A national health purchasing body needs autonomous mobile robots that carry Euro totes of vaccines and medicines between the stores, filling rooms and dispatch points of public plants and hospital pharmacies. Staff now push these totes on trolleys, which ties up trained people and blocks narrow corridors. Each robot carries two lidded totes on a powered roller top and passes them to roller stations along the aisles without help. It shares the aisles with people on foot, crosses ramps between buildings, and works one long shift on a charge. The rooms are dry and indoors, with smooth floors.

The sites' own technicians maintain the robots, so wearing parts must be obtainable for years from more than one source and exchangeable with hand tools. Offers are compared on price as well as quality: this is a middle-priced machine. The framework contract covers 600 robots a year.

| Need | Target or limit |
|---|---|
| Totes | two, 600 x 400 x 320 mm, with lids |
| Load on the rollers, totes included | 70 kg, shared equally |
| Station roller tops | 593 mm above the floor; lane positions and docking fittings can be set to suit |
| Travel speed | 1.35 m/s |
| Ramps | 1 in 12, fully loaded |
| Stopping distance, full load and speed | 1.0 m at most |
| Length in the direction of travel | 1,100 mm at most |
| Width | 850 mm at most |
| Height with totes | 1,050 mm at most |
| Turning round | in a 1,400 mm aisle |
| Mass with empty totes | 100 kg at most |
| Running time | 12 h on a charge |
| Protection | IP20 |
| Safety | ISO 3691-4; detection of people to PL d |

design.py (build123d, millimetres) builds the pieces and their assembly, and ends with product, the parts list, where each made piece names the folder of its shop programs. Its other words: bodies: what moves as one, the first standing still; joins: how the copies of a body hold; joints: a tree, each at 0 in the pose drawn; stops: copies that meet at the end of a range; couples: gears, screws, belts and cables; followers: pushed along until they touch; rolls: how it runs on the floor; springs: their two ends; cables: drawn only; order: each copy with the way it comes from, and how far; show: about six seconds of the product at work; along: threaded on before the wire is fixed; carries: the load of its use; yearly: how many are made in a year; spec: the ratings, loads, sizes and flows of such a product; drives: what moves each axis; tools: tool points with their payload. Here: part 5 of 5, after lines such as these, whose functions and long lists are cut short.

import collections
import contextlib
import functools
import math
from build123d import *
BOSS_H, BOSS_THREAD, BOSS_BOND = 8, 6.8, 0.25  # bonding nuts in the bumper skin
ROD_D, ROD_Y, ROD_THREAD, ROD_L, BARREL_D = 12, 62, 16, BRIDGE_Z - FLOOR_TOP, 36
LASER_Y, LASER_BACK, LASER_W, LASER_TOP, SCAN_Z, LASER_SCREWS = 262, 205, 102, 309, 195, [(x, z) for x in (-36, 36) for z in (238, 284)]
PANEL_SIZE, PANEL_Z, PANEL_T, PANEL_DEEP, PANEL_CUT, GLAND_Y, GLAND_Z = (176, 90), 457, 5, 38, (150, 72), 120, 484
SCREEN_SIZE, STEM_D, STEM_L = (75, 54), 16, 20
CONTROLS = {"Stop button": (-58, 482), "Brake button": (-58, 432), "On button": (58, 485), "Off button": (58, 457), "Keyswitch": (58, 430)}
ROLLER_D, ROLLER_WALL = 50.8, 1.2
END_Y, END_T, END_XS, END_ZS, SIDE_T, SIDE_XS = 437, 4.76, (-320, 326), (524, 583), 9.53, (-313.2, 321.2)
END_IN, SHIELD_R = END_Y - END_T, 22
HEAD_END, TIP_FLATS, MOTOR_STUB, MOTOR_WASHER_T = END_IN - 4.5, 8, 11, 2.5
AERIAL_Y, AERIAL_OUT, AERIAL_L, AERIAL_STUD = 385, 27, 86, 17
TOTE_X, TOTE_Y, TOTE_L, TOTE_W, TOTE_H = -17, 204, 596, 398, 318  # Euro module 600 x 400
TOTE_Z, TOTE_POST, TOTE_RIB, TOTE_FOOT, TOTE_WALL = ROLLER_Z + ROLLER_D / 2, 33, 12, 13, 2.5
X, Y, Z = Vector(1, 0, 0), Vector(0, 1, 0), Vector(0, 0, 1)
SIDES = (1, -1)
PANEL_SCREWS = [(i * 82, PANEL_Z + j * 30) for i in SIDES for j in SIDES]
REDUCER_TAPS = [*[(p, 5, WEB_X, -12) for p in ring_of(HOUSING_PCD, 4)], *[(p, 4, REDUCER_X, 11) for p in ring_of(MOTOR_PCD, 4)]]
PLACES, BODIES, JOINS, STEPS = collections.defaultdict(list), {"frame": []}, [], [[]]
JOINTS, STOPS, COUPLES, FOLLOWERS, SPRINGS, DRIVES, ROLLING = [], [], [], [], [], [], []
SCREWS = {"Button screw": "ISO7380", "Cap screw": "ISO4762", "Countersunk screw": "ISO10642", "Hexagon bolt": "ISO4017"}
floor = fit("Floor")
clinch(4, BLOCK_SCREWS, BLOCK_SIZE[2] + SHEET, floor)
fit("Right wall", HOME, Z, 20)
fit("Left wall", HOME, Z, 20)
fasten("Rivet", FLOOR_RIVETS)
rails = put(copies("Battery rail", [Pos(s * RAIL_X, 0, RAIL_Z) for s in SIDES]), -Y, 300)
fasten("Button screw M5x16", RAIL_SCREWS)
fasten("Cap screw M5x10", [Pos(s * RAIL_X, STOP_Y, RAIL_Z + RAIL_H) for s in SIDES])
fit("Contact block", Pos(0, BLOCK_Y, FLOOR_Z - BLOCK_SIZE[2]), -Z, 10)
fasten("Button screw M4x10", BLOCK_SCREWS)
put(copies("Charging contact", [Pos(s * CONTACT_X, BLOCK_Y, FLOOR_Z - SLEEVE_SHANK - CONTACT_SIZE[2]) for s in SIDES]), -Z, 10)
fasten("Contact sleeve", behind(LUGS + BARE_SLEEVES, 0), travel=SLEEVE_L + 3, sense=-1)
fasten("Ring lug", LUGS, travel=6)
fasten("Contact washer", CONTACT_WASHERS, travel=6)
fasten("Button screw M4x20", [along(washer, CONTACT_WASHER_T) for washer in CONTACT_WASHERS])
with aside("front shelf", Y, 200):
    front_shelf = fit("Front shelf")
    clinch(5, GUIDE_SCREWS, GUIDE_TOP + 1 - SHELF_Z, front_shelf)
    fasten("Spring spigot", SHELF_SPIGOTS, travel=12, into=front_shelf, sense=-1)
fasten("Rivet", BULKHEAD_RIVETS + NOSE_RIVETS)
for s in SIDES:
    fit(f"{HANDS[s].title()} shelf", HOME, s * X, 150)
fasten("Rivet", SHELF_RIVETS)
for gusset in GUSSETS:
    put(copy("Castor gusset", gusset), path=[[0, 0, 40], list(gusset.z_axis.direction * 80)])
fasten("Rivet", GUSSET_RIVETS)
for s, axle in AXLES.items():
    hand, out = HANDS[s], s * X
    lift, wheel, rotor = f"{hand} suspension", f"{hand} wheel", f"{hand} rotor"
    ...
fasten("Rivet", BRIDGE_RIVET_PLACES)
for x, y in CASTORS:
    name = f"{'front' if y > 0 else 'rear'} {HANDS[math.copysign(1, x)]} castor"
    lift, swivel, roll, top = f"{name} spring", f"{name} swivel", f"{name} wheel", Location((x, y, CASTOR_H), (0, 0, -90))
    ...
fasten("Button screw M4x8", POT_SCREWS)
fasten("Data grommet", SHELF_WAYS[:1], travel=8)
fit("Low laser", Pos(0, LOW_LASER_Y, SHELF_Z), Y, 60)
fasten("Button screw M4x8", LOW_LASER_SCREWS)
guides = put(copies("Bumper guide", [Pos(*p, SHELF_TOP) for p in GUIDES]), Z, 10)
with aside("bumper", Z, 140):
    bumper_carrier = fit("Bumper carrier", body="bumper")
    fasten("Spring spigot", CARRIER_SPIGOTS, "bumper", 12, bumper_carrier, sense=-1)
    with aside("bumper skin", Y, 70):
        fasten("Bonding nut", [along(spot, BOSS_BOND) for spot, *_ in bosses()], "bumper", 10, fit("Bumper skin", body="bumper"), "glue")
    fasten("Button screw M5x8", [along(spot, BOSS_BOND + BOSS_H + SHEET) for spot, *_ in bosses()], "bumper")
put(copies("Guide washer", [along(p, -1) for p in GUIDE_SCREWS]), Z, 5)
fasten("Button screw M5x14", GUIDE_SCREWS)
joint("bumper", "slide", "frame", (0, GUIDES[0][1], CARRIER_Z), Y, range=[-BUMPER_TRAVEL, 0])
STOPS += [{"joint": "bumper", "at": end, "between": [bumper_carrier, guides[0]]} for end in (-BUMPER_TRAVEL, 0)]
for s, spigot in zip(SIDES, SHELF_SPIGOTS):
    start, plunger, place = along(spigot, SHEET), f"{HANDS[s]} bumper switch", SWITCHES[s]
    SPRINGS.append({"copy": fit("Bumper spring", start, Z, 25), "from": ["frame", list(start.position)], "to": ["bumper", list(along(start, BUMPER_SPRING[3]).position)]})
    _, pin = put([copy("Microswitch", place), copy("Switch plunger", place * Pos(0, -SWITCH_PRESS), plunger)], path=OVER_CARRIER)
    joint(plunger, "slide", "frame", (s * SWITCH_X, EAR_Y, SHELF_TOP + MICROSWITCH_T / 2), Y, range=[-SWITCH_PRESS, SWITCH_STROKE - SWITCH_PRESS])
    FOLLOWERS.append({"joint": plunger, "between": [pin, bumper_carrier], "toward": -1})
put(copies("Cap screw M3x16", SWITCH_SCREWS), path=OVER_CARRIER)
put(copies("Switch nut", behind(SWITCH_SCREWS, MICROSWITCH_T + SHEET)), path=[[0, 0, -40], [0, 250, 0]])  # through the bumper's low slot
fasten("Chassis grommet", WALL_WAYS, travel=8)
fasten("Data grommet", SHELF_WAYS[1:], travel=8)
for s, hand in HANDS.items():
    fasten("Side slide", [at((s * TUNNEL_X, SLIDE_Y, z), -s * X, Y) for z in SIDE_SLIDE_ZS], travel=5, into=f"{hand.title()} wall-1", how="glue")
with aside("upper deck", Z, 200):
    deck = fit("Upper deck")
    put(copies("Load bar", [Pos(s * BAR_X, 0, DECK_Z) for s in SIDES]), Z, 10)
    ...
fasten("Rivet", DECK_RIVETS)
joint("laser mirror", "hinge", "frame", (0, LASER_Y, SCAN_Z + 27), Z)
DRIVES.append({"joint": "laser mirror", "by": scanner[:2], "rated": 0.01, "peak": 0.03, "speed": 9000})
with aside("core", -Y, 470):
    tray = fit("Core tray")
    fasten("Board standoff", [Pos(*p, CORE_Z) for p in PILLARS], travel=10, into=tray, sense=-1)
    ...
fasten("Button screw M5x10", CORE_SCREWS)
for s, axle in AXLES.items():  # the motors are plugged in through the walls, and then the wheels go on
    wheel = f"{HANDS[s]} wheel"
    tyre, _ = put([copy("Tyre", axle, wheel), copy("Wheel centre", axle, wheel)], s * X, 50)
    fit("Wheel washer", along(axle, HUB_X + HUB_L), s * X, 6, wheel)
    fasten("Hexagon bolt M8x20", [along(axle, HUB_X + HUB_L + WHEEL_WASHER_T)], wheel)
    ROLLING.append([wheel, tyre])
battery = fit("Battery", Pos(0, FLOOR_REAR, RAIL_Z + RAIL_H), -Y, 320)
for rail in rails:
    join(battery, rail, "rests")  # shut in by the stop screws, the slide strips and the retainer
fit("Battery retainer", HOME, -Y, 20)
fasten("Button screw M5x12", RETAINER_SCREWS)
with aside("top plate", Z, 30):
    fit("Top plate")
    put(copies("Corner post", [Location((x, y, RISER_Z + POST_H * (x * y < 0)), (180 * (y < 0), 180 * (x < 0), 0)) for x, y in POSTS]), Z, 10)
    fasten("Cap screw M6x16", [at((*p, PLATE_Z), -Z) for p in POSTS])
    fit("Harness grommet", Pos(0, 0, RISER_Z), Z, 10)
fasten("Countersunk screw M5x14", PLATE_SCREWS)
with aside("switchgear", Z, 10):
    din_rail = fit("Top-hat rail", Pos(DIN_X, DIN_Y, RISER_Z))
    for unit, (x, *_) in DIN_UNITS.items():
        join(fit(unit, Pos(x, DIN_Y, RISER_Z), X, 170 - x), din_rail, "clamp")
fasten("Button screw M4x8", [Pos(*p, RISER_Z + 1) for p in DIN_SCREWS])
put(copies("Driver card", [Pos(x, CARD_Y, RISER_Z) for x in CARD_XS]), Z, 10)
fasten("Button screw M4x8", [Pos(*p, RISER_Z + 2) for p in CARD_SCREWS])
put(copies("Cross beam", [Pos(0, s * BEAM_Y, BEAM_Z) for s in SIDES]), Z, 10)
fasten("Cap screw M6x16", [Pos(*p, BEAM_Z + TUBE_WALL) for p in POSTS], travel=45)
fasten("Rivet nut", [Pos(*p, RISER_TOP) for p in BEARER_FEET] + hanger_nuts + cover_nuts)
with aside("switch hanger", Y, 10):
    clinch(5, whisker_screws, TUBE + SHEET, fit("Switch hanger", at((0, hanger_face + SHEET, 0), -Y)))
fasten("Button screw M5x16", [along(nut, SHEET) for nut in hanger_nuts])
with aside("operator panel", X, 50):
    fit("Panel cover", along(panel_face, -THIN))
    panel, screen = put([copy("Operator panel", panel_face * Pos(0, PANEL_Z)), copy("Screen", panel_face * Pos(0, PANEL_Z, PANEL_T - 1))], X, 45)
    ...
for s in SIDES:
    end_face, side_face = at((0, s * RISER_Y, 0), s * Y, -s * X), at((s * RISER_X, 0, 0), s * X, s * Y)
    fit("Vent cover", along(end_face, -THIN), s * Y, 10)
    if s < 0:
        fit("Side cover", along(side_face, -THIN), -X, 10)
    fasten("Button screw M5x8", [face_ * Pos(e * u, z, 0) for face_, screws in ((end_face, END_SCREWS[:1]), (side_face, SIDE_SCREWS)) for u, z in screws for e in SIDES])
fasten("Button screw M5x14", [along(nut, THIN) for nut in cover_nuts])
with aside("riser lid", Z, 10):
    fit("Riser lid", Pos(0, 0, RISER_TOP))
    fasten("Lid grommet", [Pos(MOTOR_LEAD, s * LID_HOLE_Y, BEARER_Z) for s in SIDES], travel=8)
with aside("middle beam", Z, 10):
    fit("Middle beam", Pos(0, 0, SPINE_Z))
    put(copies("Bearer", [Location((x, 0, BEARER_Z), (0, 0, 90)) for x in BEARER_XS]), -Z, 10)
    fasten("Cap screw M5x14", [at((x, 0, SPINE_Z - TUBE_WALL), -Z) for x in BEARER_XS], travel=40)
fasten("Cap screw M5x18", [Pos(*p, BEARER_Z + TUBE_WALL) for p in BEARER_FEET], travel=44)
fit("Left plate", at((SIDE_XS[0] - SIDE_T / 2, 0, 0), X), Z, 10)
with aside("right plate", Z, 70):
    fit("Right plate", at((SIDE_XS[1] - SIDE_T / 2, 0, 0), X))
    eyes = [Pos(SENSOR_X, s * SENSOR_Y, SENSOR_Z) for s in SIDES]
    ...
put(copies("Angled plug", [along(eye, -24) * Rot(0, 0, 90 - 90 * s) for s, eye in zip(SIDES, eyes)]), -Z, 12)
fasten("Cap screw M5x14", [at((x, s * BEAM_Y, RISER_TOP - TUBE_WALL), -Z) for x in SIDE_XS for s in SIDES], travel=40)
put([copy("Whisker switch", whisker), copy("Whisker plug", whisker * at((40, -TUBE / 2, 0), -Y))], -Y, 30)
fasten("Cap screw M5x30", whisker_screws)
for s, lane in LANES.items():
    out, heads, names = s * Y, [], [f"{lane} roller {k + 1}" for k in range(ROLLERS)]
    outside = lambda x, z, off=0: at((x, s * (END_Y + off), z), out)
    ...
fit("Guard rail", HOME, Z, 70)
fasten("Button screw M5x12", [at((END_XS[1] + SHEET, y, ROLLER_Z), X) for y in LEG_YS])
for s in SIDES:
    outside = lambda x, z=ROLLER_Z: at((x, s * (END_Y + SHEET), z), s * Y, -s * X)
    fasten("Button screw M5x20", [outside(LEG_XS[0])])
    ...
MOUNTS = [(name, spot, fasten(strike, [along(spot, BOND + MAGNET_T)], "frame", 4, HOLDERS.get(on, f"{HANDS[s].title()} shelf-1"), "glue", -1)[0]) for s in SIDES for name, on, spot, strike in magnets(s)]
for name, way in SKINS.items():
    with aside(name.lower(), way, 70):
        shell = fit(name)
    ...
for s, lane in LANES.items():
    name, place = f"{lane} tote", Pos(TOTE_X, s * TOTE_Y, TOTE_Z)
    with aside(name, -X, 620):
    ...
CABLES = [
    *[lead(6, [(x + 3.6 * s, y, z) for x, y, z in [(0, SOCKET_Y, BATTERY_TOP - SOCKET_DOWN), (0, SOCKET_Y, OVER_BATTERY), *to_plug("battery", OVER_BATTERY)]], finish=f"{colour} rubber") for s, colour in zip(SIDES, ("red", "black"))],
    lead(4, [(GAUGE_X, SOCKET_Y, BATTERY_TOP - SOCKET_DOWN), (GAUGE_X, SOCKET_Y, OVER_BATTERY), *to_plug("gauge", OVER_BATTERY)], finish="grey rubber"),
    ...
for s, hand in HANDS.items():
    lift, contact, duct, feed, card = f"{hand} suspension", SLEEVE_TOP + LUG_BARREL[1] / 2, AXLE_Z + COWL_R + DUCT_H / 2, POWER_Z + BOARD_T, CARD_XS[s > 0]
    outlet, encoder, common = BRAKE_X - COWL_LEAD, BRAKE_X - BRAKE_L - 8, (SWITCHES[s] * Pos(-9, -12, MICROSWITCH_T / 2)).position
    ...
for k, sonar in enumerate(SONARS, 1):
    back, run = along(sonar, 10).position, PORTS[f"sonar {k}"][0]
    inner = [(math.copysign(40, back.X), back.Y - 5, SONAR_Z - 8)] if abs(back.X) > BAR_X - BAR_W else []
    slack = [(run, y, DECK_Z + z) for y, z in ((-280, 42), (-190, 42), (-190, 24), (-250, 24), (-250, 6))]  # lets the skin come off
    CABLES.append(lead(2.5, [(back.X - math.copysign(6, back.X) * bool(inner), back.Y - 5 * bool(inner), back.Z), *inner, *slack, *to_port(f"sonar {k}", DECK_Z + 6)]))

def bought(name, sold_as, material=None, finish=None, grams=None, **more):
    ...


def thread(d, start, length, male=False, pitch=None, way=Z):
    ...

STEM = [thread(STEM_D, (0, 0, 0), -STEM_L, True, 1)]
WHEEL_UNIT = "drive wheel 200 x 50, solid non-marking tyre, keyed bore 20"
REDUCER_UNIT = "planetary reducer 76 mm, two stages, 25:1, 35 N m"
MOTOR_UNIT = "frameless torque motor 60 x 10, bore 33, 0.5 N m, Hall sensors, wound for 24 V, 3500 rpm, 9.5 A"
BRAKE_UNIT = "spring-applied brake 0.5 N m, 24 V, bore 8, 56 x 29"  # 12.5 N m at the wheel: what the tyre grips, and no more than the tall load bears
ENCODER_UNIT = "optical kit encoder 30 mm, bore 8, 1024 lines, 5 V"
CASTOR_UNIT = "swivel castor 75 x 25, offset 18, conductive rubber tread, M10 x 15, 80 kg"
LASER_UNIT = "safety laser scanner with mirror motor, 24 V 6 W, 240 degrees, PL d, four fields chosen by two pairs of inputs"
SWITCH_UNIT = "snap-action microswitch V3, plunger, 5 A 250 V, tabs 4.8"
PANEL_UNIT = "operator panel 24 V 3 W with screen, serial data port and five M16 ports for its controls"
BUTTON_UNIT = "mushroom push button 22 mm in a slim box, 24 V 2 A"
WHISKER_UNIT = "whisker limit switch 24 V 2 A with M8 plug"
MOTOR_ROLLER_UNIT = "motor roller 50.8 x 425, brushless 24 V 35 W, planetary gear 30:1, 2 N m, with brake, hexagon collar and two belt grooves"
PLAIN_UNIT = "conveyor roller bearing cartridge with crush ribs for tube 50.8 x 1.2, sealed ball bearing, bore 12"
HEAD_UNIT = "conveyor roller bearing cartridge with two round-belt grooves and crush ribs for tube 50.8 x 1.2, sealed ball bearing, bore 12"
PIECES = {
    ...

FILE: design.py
    **bought("Guide rod", "linear shaft 12 h6 x 172, hardened and ground, tapped M6 at both ends", "hardened shaft steel", "chrome", 145, threads=[thread(6, (0, 0, 0), ROD_THREAD), thread(6, (0, 0, ROD_L), -ROD_THREAD)]),
    **bought("Ball bushing", "linear ball bearing LM12UU, 12 x 21 x 30, sealed", "bearing steel 100Cr6", "steel", 40),
    **bought("Lower bush", "wrapped plain bush ISO 3547 30 x 34 x 15, PTFE-lined", "mild steel strip with sintered bronze and PTFE lining", "tin-plated steel", 22),
    **bought("Upper bush", "wrapped plain bush ISO 3547 12 x 14 x 8, PTFE-lined", "mild steel strip with sintered bronze and PTFE lining", "tin-plated steel", 2.3),
    **bought("Plunger washer", "large washer ISO 7093 M6", "steel", "zinc steel", 2.8),
    **bought("Castor pad", "polyurethane buffer washer 40 x 30 x 2", "TPU", "black rubber", 1.3),
    **bought("Bearing 608 inner ring", "BEARING 608"),  # all ball bearings are sealed, with C3 clearance
    **bought("Bearing 608 outer ring", "BEARING 608"),
    **bought("Bearing 6004 inner ring", "BEARING 6004"),
    **bought("Bearing 6004 outer ring", "BEARING 6004"),
    **bought("Wave washer", "wave spring washer for bearing 608, 21.5 x 17.5 x 0.2, 1.4 free", "spring steel", "blackened steel", 0.2, flexible=True),
    **bought("Lip seal", "rotary shaft seal 25 x 42 x 7, type A, nbr", "rubber", "black rubber", 13),
    **bought("Brake key", "parallel key DIN 6885 A 2 x 2 x 8", "steel C45", "steel", 0.3),
    **bought("Reducer key", "parallel key DIN 6885 A 5 x 5 x 16", "steel C45", "steel", 2.9),
    **bought("Wheel key", "parallel key DIN 6885 A 6 x 6 x 16", "steel C45", "steel", 4.2),
    **bought("Stator", MOTOR_UNIT, "laminated silicon steel", "steel", 68),
    **bought("Winding", MOTOR_UNIT, "copper", "copper", 35),
    **bought("Hall board", MOTOR_UNIT, "FR4", "green", 2.4),
    **bought("Magnet rotor", MOTOR_UNIT, "steel ring with neodymium magnets", "nickel", 54),
    **bought("Brake body", BRAKE_UNIT, "mild steel S235", "zinc steel", 305),
    **bought("Brake disc", BRAKE_UNIT, "steel hub, aluminium disc with linings", "black", 25),
    **bought("Encoder", ENCODER_UNIT, "PC", "black plastic", 9),
    **bought("Code disc", ENCODER_UNIT, "aluminium", "aluminium", 2),
    **bought("Reducer case", REDUCER_UNIT, "steel", "steel", 900, threads=[thread(d, (*p, start), deep) for p, d, start, deep in REDUCER_TAPS]),
    **bought("Reducer carrier", REDUCER_UNIT, "steel", "blackened steel", 420),
    **bought("Reducer sun", REDUCER_UNIT, "steel", "steel", 6),
    **bought("Tyre", WHEEL_UNIT, "rubber", "#6d6e70 rubber", 720),
    **bought("Wheel centre", WHEEL_UNIT, "aluminium", "aluminium", 620),
    **bought("Wheel washer", "heavy washer DIN 6340 M8, 23 x 4, hardened", "steel C45", "blackened steel", 11),
    **bought("Guide washer", "large washer ISO 7093 M5", "steel", "zinc steel", 1.2),
    **bought("Switch nut", "ISO4032 M3"),
    **bought("Contact washer", "conical spring washer DIN 6796 M4, 9 x 4.3 x 1, 1.3 free", "spring steel", "zinc steel", 0.4),  # its screw presses it flat
    **bought("Ring lug", "crimp ring lug DIN 46234 4-6", "copper", "tin", 1.4),
    **bought("Side slide", "self-adhesive rigid PVC rubbing strip 20 x 3 x 220", "PVC", "white plastic", 18),
    **bought("Top slide", "self-adhesive rigid PVC rubbing strip 20 x 10 x 140", "PVC", "white plastic", 38),
    **bought("Droop pad", "polyurethane buffer washer 30 x 11.5 x 3", "TPU", "black rubber", 2.2),
    **bought("Bump stop", "rubber stop buffer 30 x 50, stud M6 x 10", "rubber", "black rubber", 48, threads=[thread(6, (0, 0, 0), 10, True)]),
    **bought("Castor head", CASTOR_UNIT, "zinc steel", "zinc steel", 63, threads=[thread(10, (0, 0, 0), 15, True)]),
    **bought("Castor fork", CASTOR_UNIT, "zinc steel", "blackened steel", 125),
    **bought("Castor wheel", CASTOR_UNIT, "rubber", "black rubber", 115),
    **bought("Battery", "lithium iron phosphate battery 25.6 V 72 Ah with protection board, fuse, thermistor, charge switch, gauge and CAN port", "ABS", "dark grey plastic", 19000),

    **bought("Laser body", LASER_UNIT, "aluminium", "yellow paint", 1050, threads=[thread(5, (x, LASER_BACK - LASER_Y, z - SCAN_Z), 9, way=Y) for x, z in LASER_SCREWS]),
    **bought("Laser mirror", LASER_UNIT, "PC", "chrome", 60),
    **bought("Laser window", LASER_UNIT, "PC", "black plastic", 90),
    **bought("Low laser", "laser scanner 50 x 50 x 68, 12 V 4 W", "PC", "black plastic", 130, threads=[thread(4, (s * 18, 0, 0), -7) for s in SIDES]),
    **bought("Sonar", "ultrasonic transducer 40 kHz, 12 V", "PBT", "black plastic", 8),
    **bought("Speaker", "full-range loudspeaker 64 mm, 8 ohm, 5 W", "zinc steel", "black", 135),
    **bought("Microswitch", SWITCH_UNIT, "PBT", "black plastic", 6.1),
    **bought("Switch plunger", SWITCH_UNIT, "PBT", "red plastic", 0.1),
    **bought("Computer", "fanless navigation computer 12 V 18 W with gyroscope, sonar inputs, audio, CAN, serial, Ethernet and wireless network", "aluminium", "black anodised aluminium", 520),
    **bought("Driver card", "motor roller driver card 24 V 4 A with brake output", "PC", "light grey plastic", 140),
    **bought("Top-hat rail", "top-hat rail EN 60715 35 x 7.5 x 290", "steel", "zinc steel", 103),
    **bought("Safety relay", "configurable safety relay PL e, 24 V, with speed monitor for two axes of two RS-422 sensors each, five inputs, monitored reset, six 2 A safe outputs, two 6 A contact paths, rail clip", "PA6", "yellow plastic", 540),
    **bought("Deck relay", "power relay 16 A with 12 V coil, in a socket with rail clip", "PA6", "blue plastic", 60),
    **bought("Terminal row", "fused terminal blocks 24 V 10 A, rail clip", "PA6", "grey plastic", 120),
    **bought("Logic block", "logic module 24 V 3 W, 8 inputs, 8 outputs, Ethernet, rail clip", "PC", "dark grey plastic", 210),
    **bought("Harness grommet", "rubber grommet strip for 5 mm sheet, 350 long", "rubber", "black rubber", 9, flexible=True),
    **bought("Data grommet", "rubber grommet 22 x 18 x 3", "rubber", "black rubber", 2, flexible=True),
    **bought("Chassis grommet", "rubber grommet 16 x 12 x 3", "rubber", "black rubber", 1.4, flexible=True),
    **bought("Cover grommet", "rubber grommet 16 x 12 x 2", "rubber", "light grey rubber", 1.2, flexible=True),
    **bought("Lid grommet", "rubber grommet 25 x 19 x 1.2", "rubber", "black rubber", 2.4, flexible=True),
    **bought("Plate grommet", "rubber grommet 10 x 5 x 5", "rubber", "black rubber", 1, flexible=True),
    **bought("Operator panel", PANEL_UNIT, "aluminium", "#85878c paint", 420, threads=[*[thread(3, (y, z - PANEL_Z, 0), 4.6) for y, z in PANEL_SCREWS], *[thread(STEM_D, (y, z - PANEL_Z, PANEL_T), -STEM_L, False, 1) for y, z in CONTROLS.values()]]),
    **bought("Screen", PANEL_UNIT, "glass", "#eaf2ff plastic", 10),
    **bought("Stop plate", "self-adhesive backing plate for an emergency stop, 34 x 34", "PC", "yellow plastic", 1),
    **bought("Stop button", "emergency stop button M16, head 30, two channels, 24 V 2 A", "PC", "#b3202a plastic", 20, threads=STEM),
    **bought("Brake button", "orange push button M16, 24 V 1 A", "PC", "#d98a1e plastic", 8, threads=STEM),
    **bought("On button", "green push button M16, 24 V 1 A", "PC", "#0c7a55 plastic", 8, threads=STEM),
    **bought("Off button", "red push button M16, 24 V 1 A", "PC", "#a81a3c plastic", 8, threads=STEM),
    **bought("Keyswitch", "key switch M16, 24 V 1 A", "brass", "chrome", 30, threads=STEM),
    **bought("Button box", BUTTON_UNIT, "PC", "#6f7073 plastic", 55, threads=[thread(5, (0, y, 0), 7) for y in (0, 28)]),
    **bought("Button collar", BUTTON_UNIT, "PA6", "black plastic", 10),
    **bought("Green button", BUTTON_UNIT, "PC", "#2c7a2c plastic", 14),
    **bought("Button gland", BUTTON_UNIT, "PA6", "#6f7073 plastic", 3),
    **bought("Tote sensor", "photoelectric sensor M18, diffuse, 24 V, M12 plug", "brass", "nickel", 45, threads=[thread(18, (0, 0, -14), 16, True, 1), thread(12, (0, 0, -24), 10, True, 1)]),
    **bought("Sensor nut", "sensor nut M18 x 1", "brass", "nickel", 7, threads=[thread(18, (0, 0, 0), 4, False, 1)]),
    **bought("Angled plug", "angled plug M12 with coupling nut, 4 poles", "TPU", "black plastic", 14, threads=[thread(12, (0, 0, 0), 8, False, 1)]),
    **bought("Aerial", "wireless aerial 2.4 and 5 GHz, right-angle, bulkhead stud M6", "TPE", "black plastic", 15, threads=[thread(6, (0, 0, 0), -AERIAL_STUD, True)]),
    **bought("Aerial nut", "ISO4032 M6"),
    **bought("Whisker switch", WHISKER_UNIT, "aluminium", "#a3a4a0 paint", 120),
    **bought("Whisker plug", WHISKER_UNIT, "TPU", "black plastic", 5),
    **bought("Plain cartridge", PLAIN_UNIT, "PA6", "black plastic", 32),
    **bought("Plain seal", PLAIN_UNIT, "PP", "#e6c52e plastic", 16),
    **bought("Belt cartridge", HEAD_UNIT, "PA6", "black plastic", 58),
    **bought("Belt seal", HEAD_UNIT, "PP", "#e6c52e plastic", 16),
    **bought("Roller drive", MOTOR_ROLLER_UNIT, "steel", "zinc steel", 1350, threads=[thread(12, (0, 0, END_IN), END_T + MOTOR_STUB, True, 1.75)]),
    **bought("Motor roller tube", MOTOR_ROLLER_UNIT, "stainless steel 304", "stainless steel", 570),
    **bought("Motor roller head", MOTOR_ROLLER_UNIT, "PA6", "black plastic", 58),
    **bought("Motor roller end", MOTOR_ROLLER_UNIT, "PA6", "black plastic", 32),
    **bought("Motor roller seal", MOTOR_ROLLER_UNIT, "PP", "#e08a14 plastic", 16),
    **bought("Motor roller washer", "ISO7089 M12"),
    **bought("Motor roller nut", "ISO4035 M12"),
    **bought("Belt", "round drive belt 5 mm, endless, 315 long", "TPU", "black rubber", 8, flexible=True),
    **bought("Safety edge", "pressure-sensitive safety edge 30 x 32 x 712 with clip foot, 24 V, two channels", "rubber EPDM", "#2b2b2d rubber", 400),
    **bought("Edge cap", "end cap for safety edge 30 mm", "rubber EPDM", "#2b2b2d rubber", 12),
    **bought("Edge outlet cap", "end cap with cable outlet for safety edge 30 mm", "rubber EPDM", "#2b2b2d rubber", 13),
    **bought("Magnet", "MAGNET 15x3"),
    **bought("Strike disc", "self-adhesive steel counter disc 18 x 1", "mild steel S235", "zinc steel", 2),
    **bought("Strike cup", "self-adhesive steel counter disc with rim, 19 x 2.5, for a 15 mm magnet", "mild steel S235", "zinc steel", 3.2),
    **bought("Bonding nut", "bonding nut M5 x 8 on a 20 mm base", "mild steel S235", "zinc steel", 6, threads=[thread(5, (0, 0, BOSS_H), -BOSS_THREAD)]),
    **bought("Tote", "Euro container 600 x 400 x 320", "PP", "#77787a plastic", 2600, prop=True),
    **bought("Tote lid", "lid for Euro container 600 x 400", "PP", "#828385 plastic", 750, prop=True),
    **bought("Lid tie", "cable tie 2.5 x 140", "PA6", "black plastic", 0.4, prop=True, flexible=True),
    **bought("Lead tie", "cable tie 2.5 x 100", "PA6", "black plastic", 0.1, flexible=True),
    **{name: {"bought": f"{SCREWS[kind]} M{size}", "finish": "zinc steel"} for name in PLACES for kind, _, size in [name.partition(" M")] if kind in SCREWS},
}
PIECES["Cap screw M5x30"]["finish"] = "blackened steel"

TOTE_RUN = 250
ROLLER_RUN = TOTE_RUN / (math.pi * ROLLER_D) * 360
SHOW = [
    {"light": True, "seconds": 0.3},
    {"move": {"roll": 500, "laser mirror": 1440}, "seconds": 2},
    {"move": {"rear roller 3": -ROLLER_RUN, "rear tote": -TOTE_RUN}, "seconds": 1.2},
    {"move": {"rear roller 3": 0, "rear tote": 0, "front roller 3": -ROLLER_RUN, "front tote": -TOTE_RUN}, "seconds": 1.2},
    {"move": {"front roller 3": 0, "front tote": 0}, "seconds": 1},
    {"move": {"roll": 0, "laser mirror": 2880}, "seconds": 1.5},
]

product = {
    "name": "Autonomous mobile robot with a two-lane roller top",
    "yearly": 600,
    "pieces": PIECES,
    "bodies": BODIES,
    "joins": JOINS,
    "joints": JOINTS,
    "stops": STOPS,
    "couples": COUPLES,
    "followers": FOLLOWERS,
    "springs": SPRINGS,
    "drives": DRIVES,
    "rolls": {"along": [0, 1, 0], "wheels": ROLLING},
    "tools": [{"on": "Middle beam-1", "at": [TOTE_X, 0, TOTE_Z], "payload_kg": 70}],  # on the rollers; the wheels then carry the robot's gross 160 kg
    "carries": [{"on": ["Tote-1"], "newtons": 345}, {"on": ["Tote-2"], "newtons": 345}],
    # Supply: battery 25.6 V, 72 Ah -> red and black leads, 6 mm2 -> power board, 30 A fuse. Its data lead (CAN) gives charge, current and temperature, and works its charge switch.
    #   The charging contacts feed it through a one-way gate and a 20 A fuse, and are dead off the dock. The power board's controller measures battery and dock.
    #   The computer sends the robot to its dock at 20% of charge, and at 5%, which is kept for the brake button, it halts and the power board's controller switches the robot off.
    #   The controller does so by itself if the computer is silent. Switched off, the robot draws 1 mA, so that this reserve lasts for months.
    # Logic rail, 12 V, 3 A, from the power board's converter: the on button starts it; the off button, the key (panel lead, through the terminal row) or the board's controller stops it.
    #   It feeds the board's controller, the deck relay's coil, and the computer with its low laser, four sonars, two speakers and two aerials.
    # Light rail, 5 V, 2 A, on with the logic rail: each light ring, dimmed to 1 A, has a data core from the board's controller, and shows driving, turning, obstacle, stop and charging.
    # Control rail, 25.6 V, 0.3 A, live while the robot is on and in every stop: bus lead -> each amplifier's two step-down modules -> 12 V for its gates, 5 V for its controller, CAN port, speed outputs, Hall sensors and encoder.
    # Drive rail, 25.6 V, 19 A (the amplifiers limit it to 30 A): through the two stop relays in series -> each amplifier -> three phases of its motor (orange lead, 2.5 mm2).
    #   The first relay charges the amplifiers through 47 ohm, and then the second closes; a diode across each returns braking current to the battery.
    #   Each amplifier's feedback plug: Hall sensors (grey lead, out of the motor housing), encoder and brake (black lead, out of the cowl's duct).
    # Brake rail, 25.6 V, 2 x 0.4 A, in the bus leads: live while both stop channels are closed, or while the brake button is held, even with the robot off.
    # Deck rail, 25.6 V, 10 A fuse: deck relay -> terminal row -> operator panel, logic block, safety relay and main laser.
    #   Each driver card (4 A) -> its motor roller and brake, is fed by a red lead from a 6 A contact path of its own in the safety relay.
    # Data: computer -> CAN -> power board, battery and amplifiers; -> Ethernet -> logic block and main laser; -> serial lead -> operator screen; -> low laser.
    #   Each CAN plug on the power board and the amplifiers has a TVS array.
    #   Logic block inputs: two tote sensors, two green buttons, whisker switch, each card's fault, the safety relay's state. Outputs: run and direction of each card, and reset.
    #   The computer starts a lane only at rest with the whisker on the station, and drives only with both lanes stopped.
    #   It ramps speed at 0.8 m/s2 at most, and reverses only at docking pace; with a full tote in the rear lane alone, the front castors stay down to 1.4 m/s2.
    #   On ramps it starts uphill at 0.2 m/s2 at most, and runs down at 1 m/s at most.
    # Stop chain: stop button, main laser and both safety edges (two channels each), and both bumper switches in series -> safety relay, which latches -> both stop relays' coils and both cards.
    #   The bumper switches are held closed by the carrier at rest, so a hit, a lost bumper or a broken lead opens them.
    #   The relay resets only while the power board reports that both stop relays opened, which the board proves by the voltages between and behind them.
    # Speed zones (ISO 3691-4, PL d): each wheel's encoder and Hall sensors, as two channels -> RS-422 drivers on its amplifier -> yellow speed lead -> safety relay's speed monitor.
    #   The relay alone picks the laser's field, on two pairs of opposed outputs in the laser's yellow lead: 0.25, 0.85, 1.35 and 2.05 m ahead of the bumper, for up to 0.3, 0.7, 1.05 and 1.4 m/s. No program of the computer has a part in it.
    #   It stops the robot if a wheel's channels disagree or fall dead, over 1.4 m/s, and over 0.3 m/s in reverse; the laser stops it if a pair is not opposed.
    # Each circuit on the power board has a connector series of its own; only left and right of one circuit are alike.
    "cables": CABLES,
    "order": STEPS[0],  # every screw in metal, and each castor's stem, goes in with medium thread locker
    "show": SHOW,
    "spec": {"grams": 97000, "volts": 25.6, "ip": 20, "run_hours": 12},
}
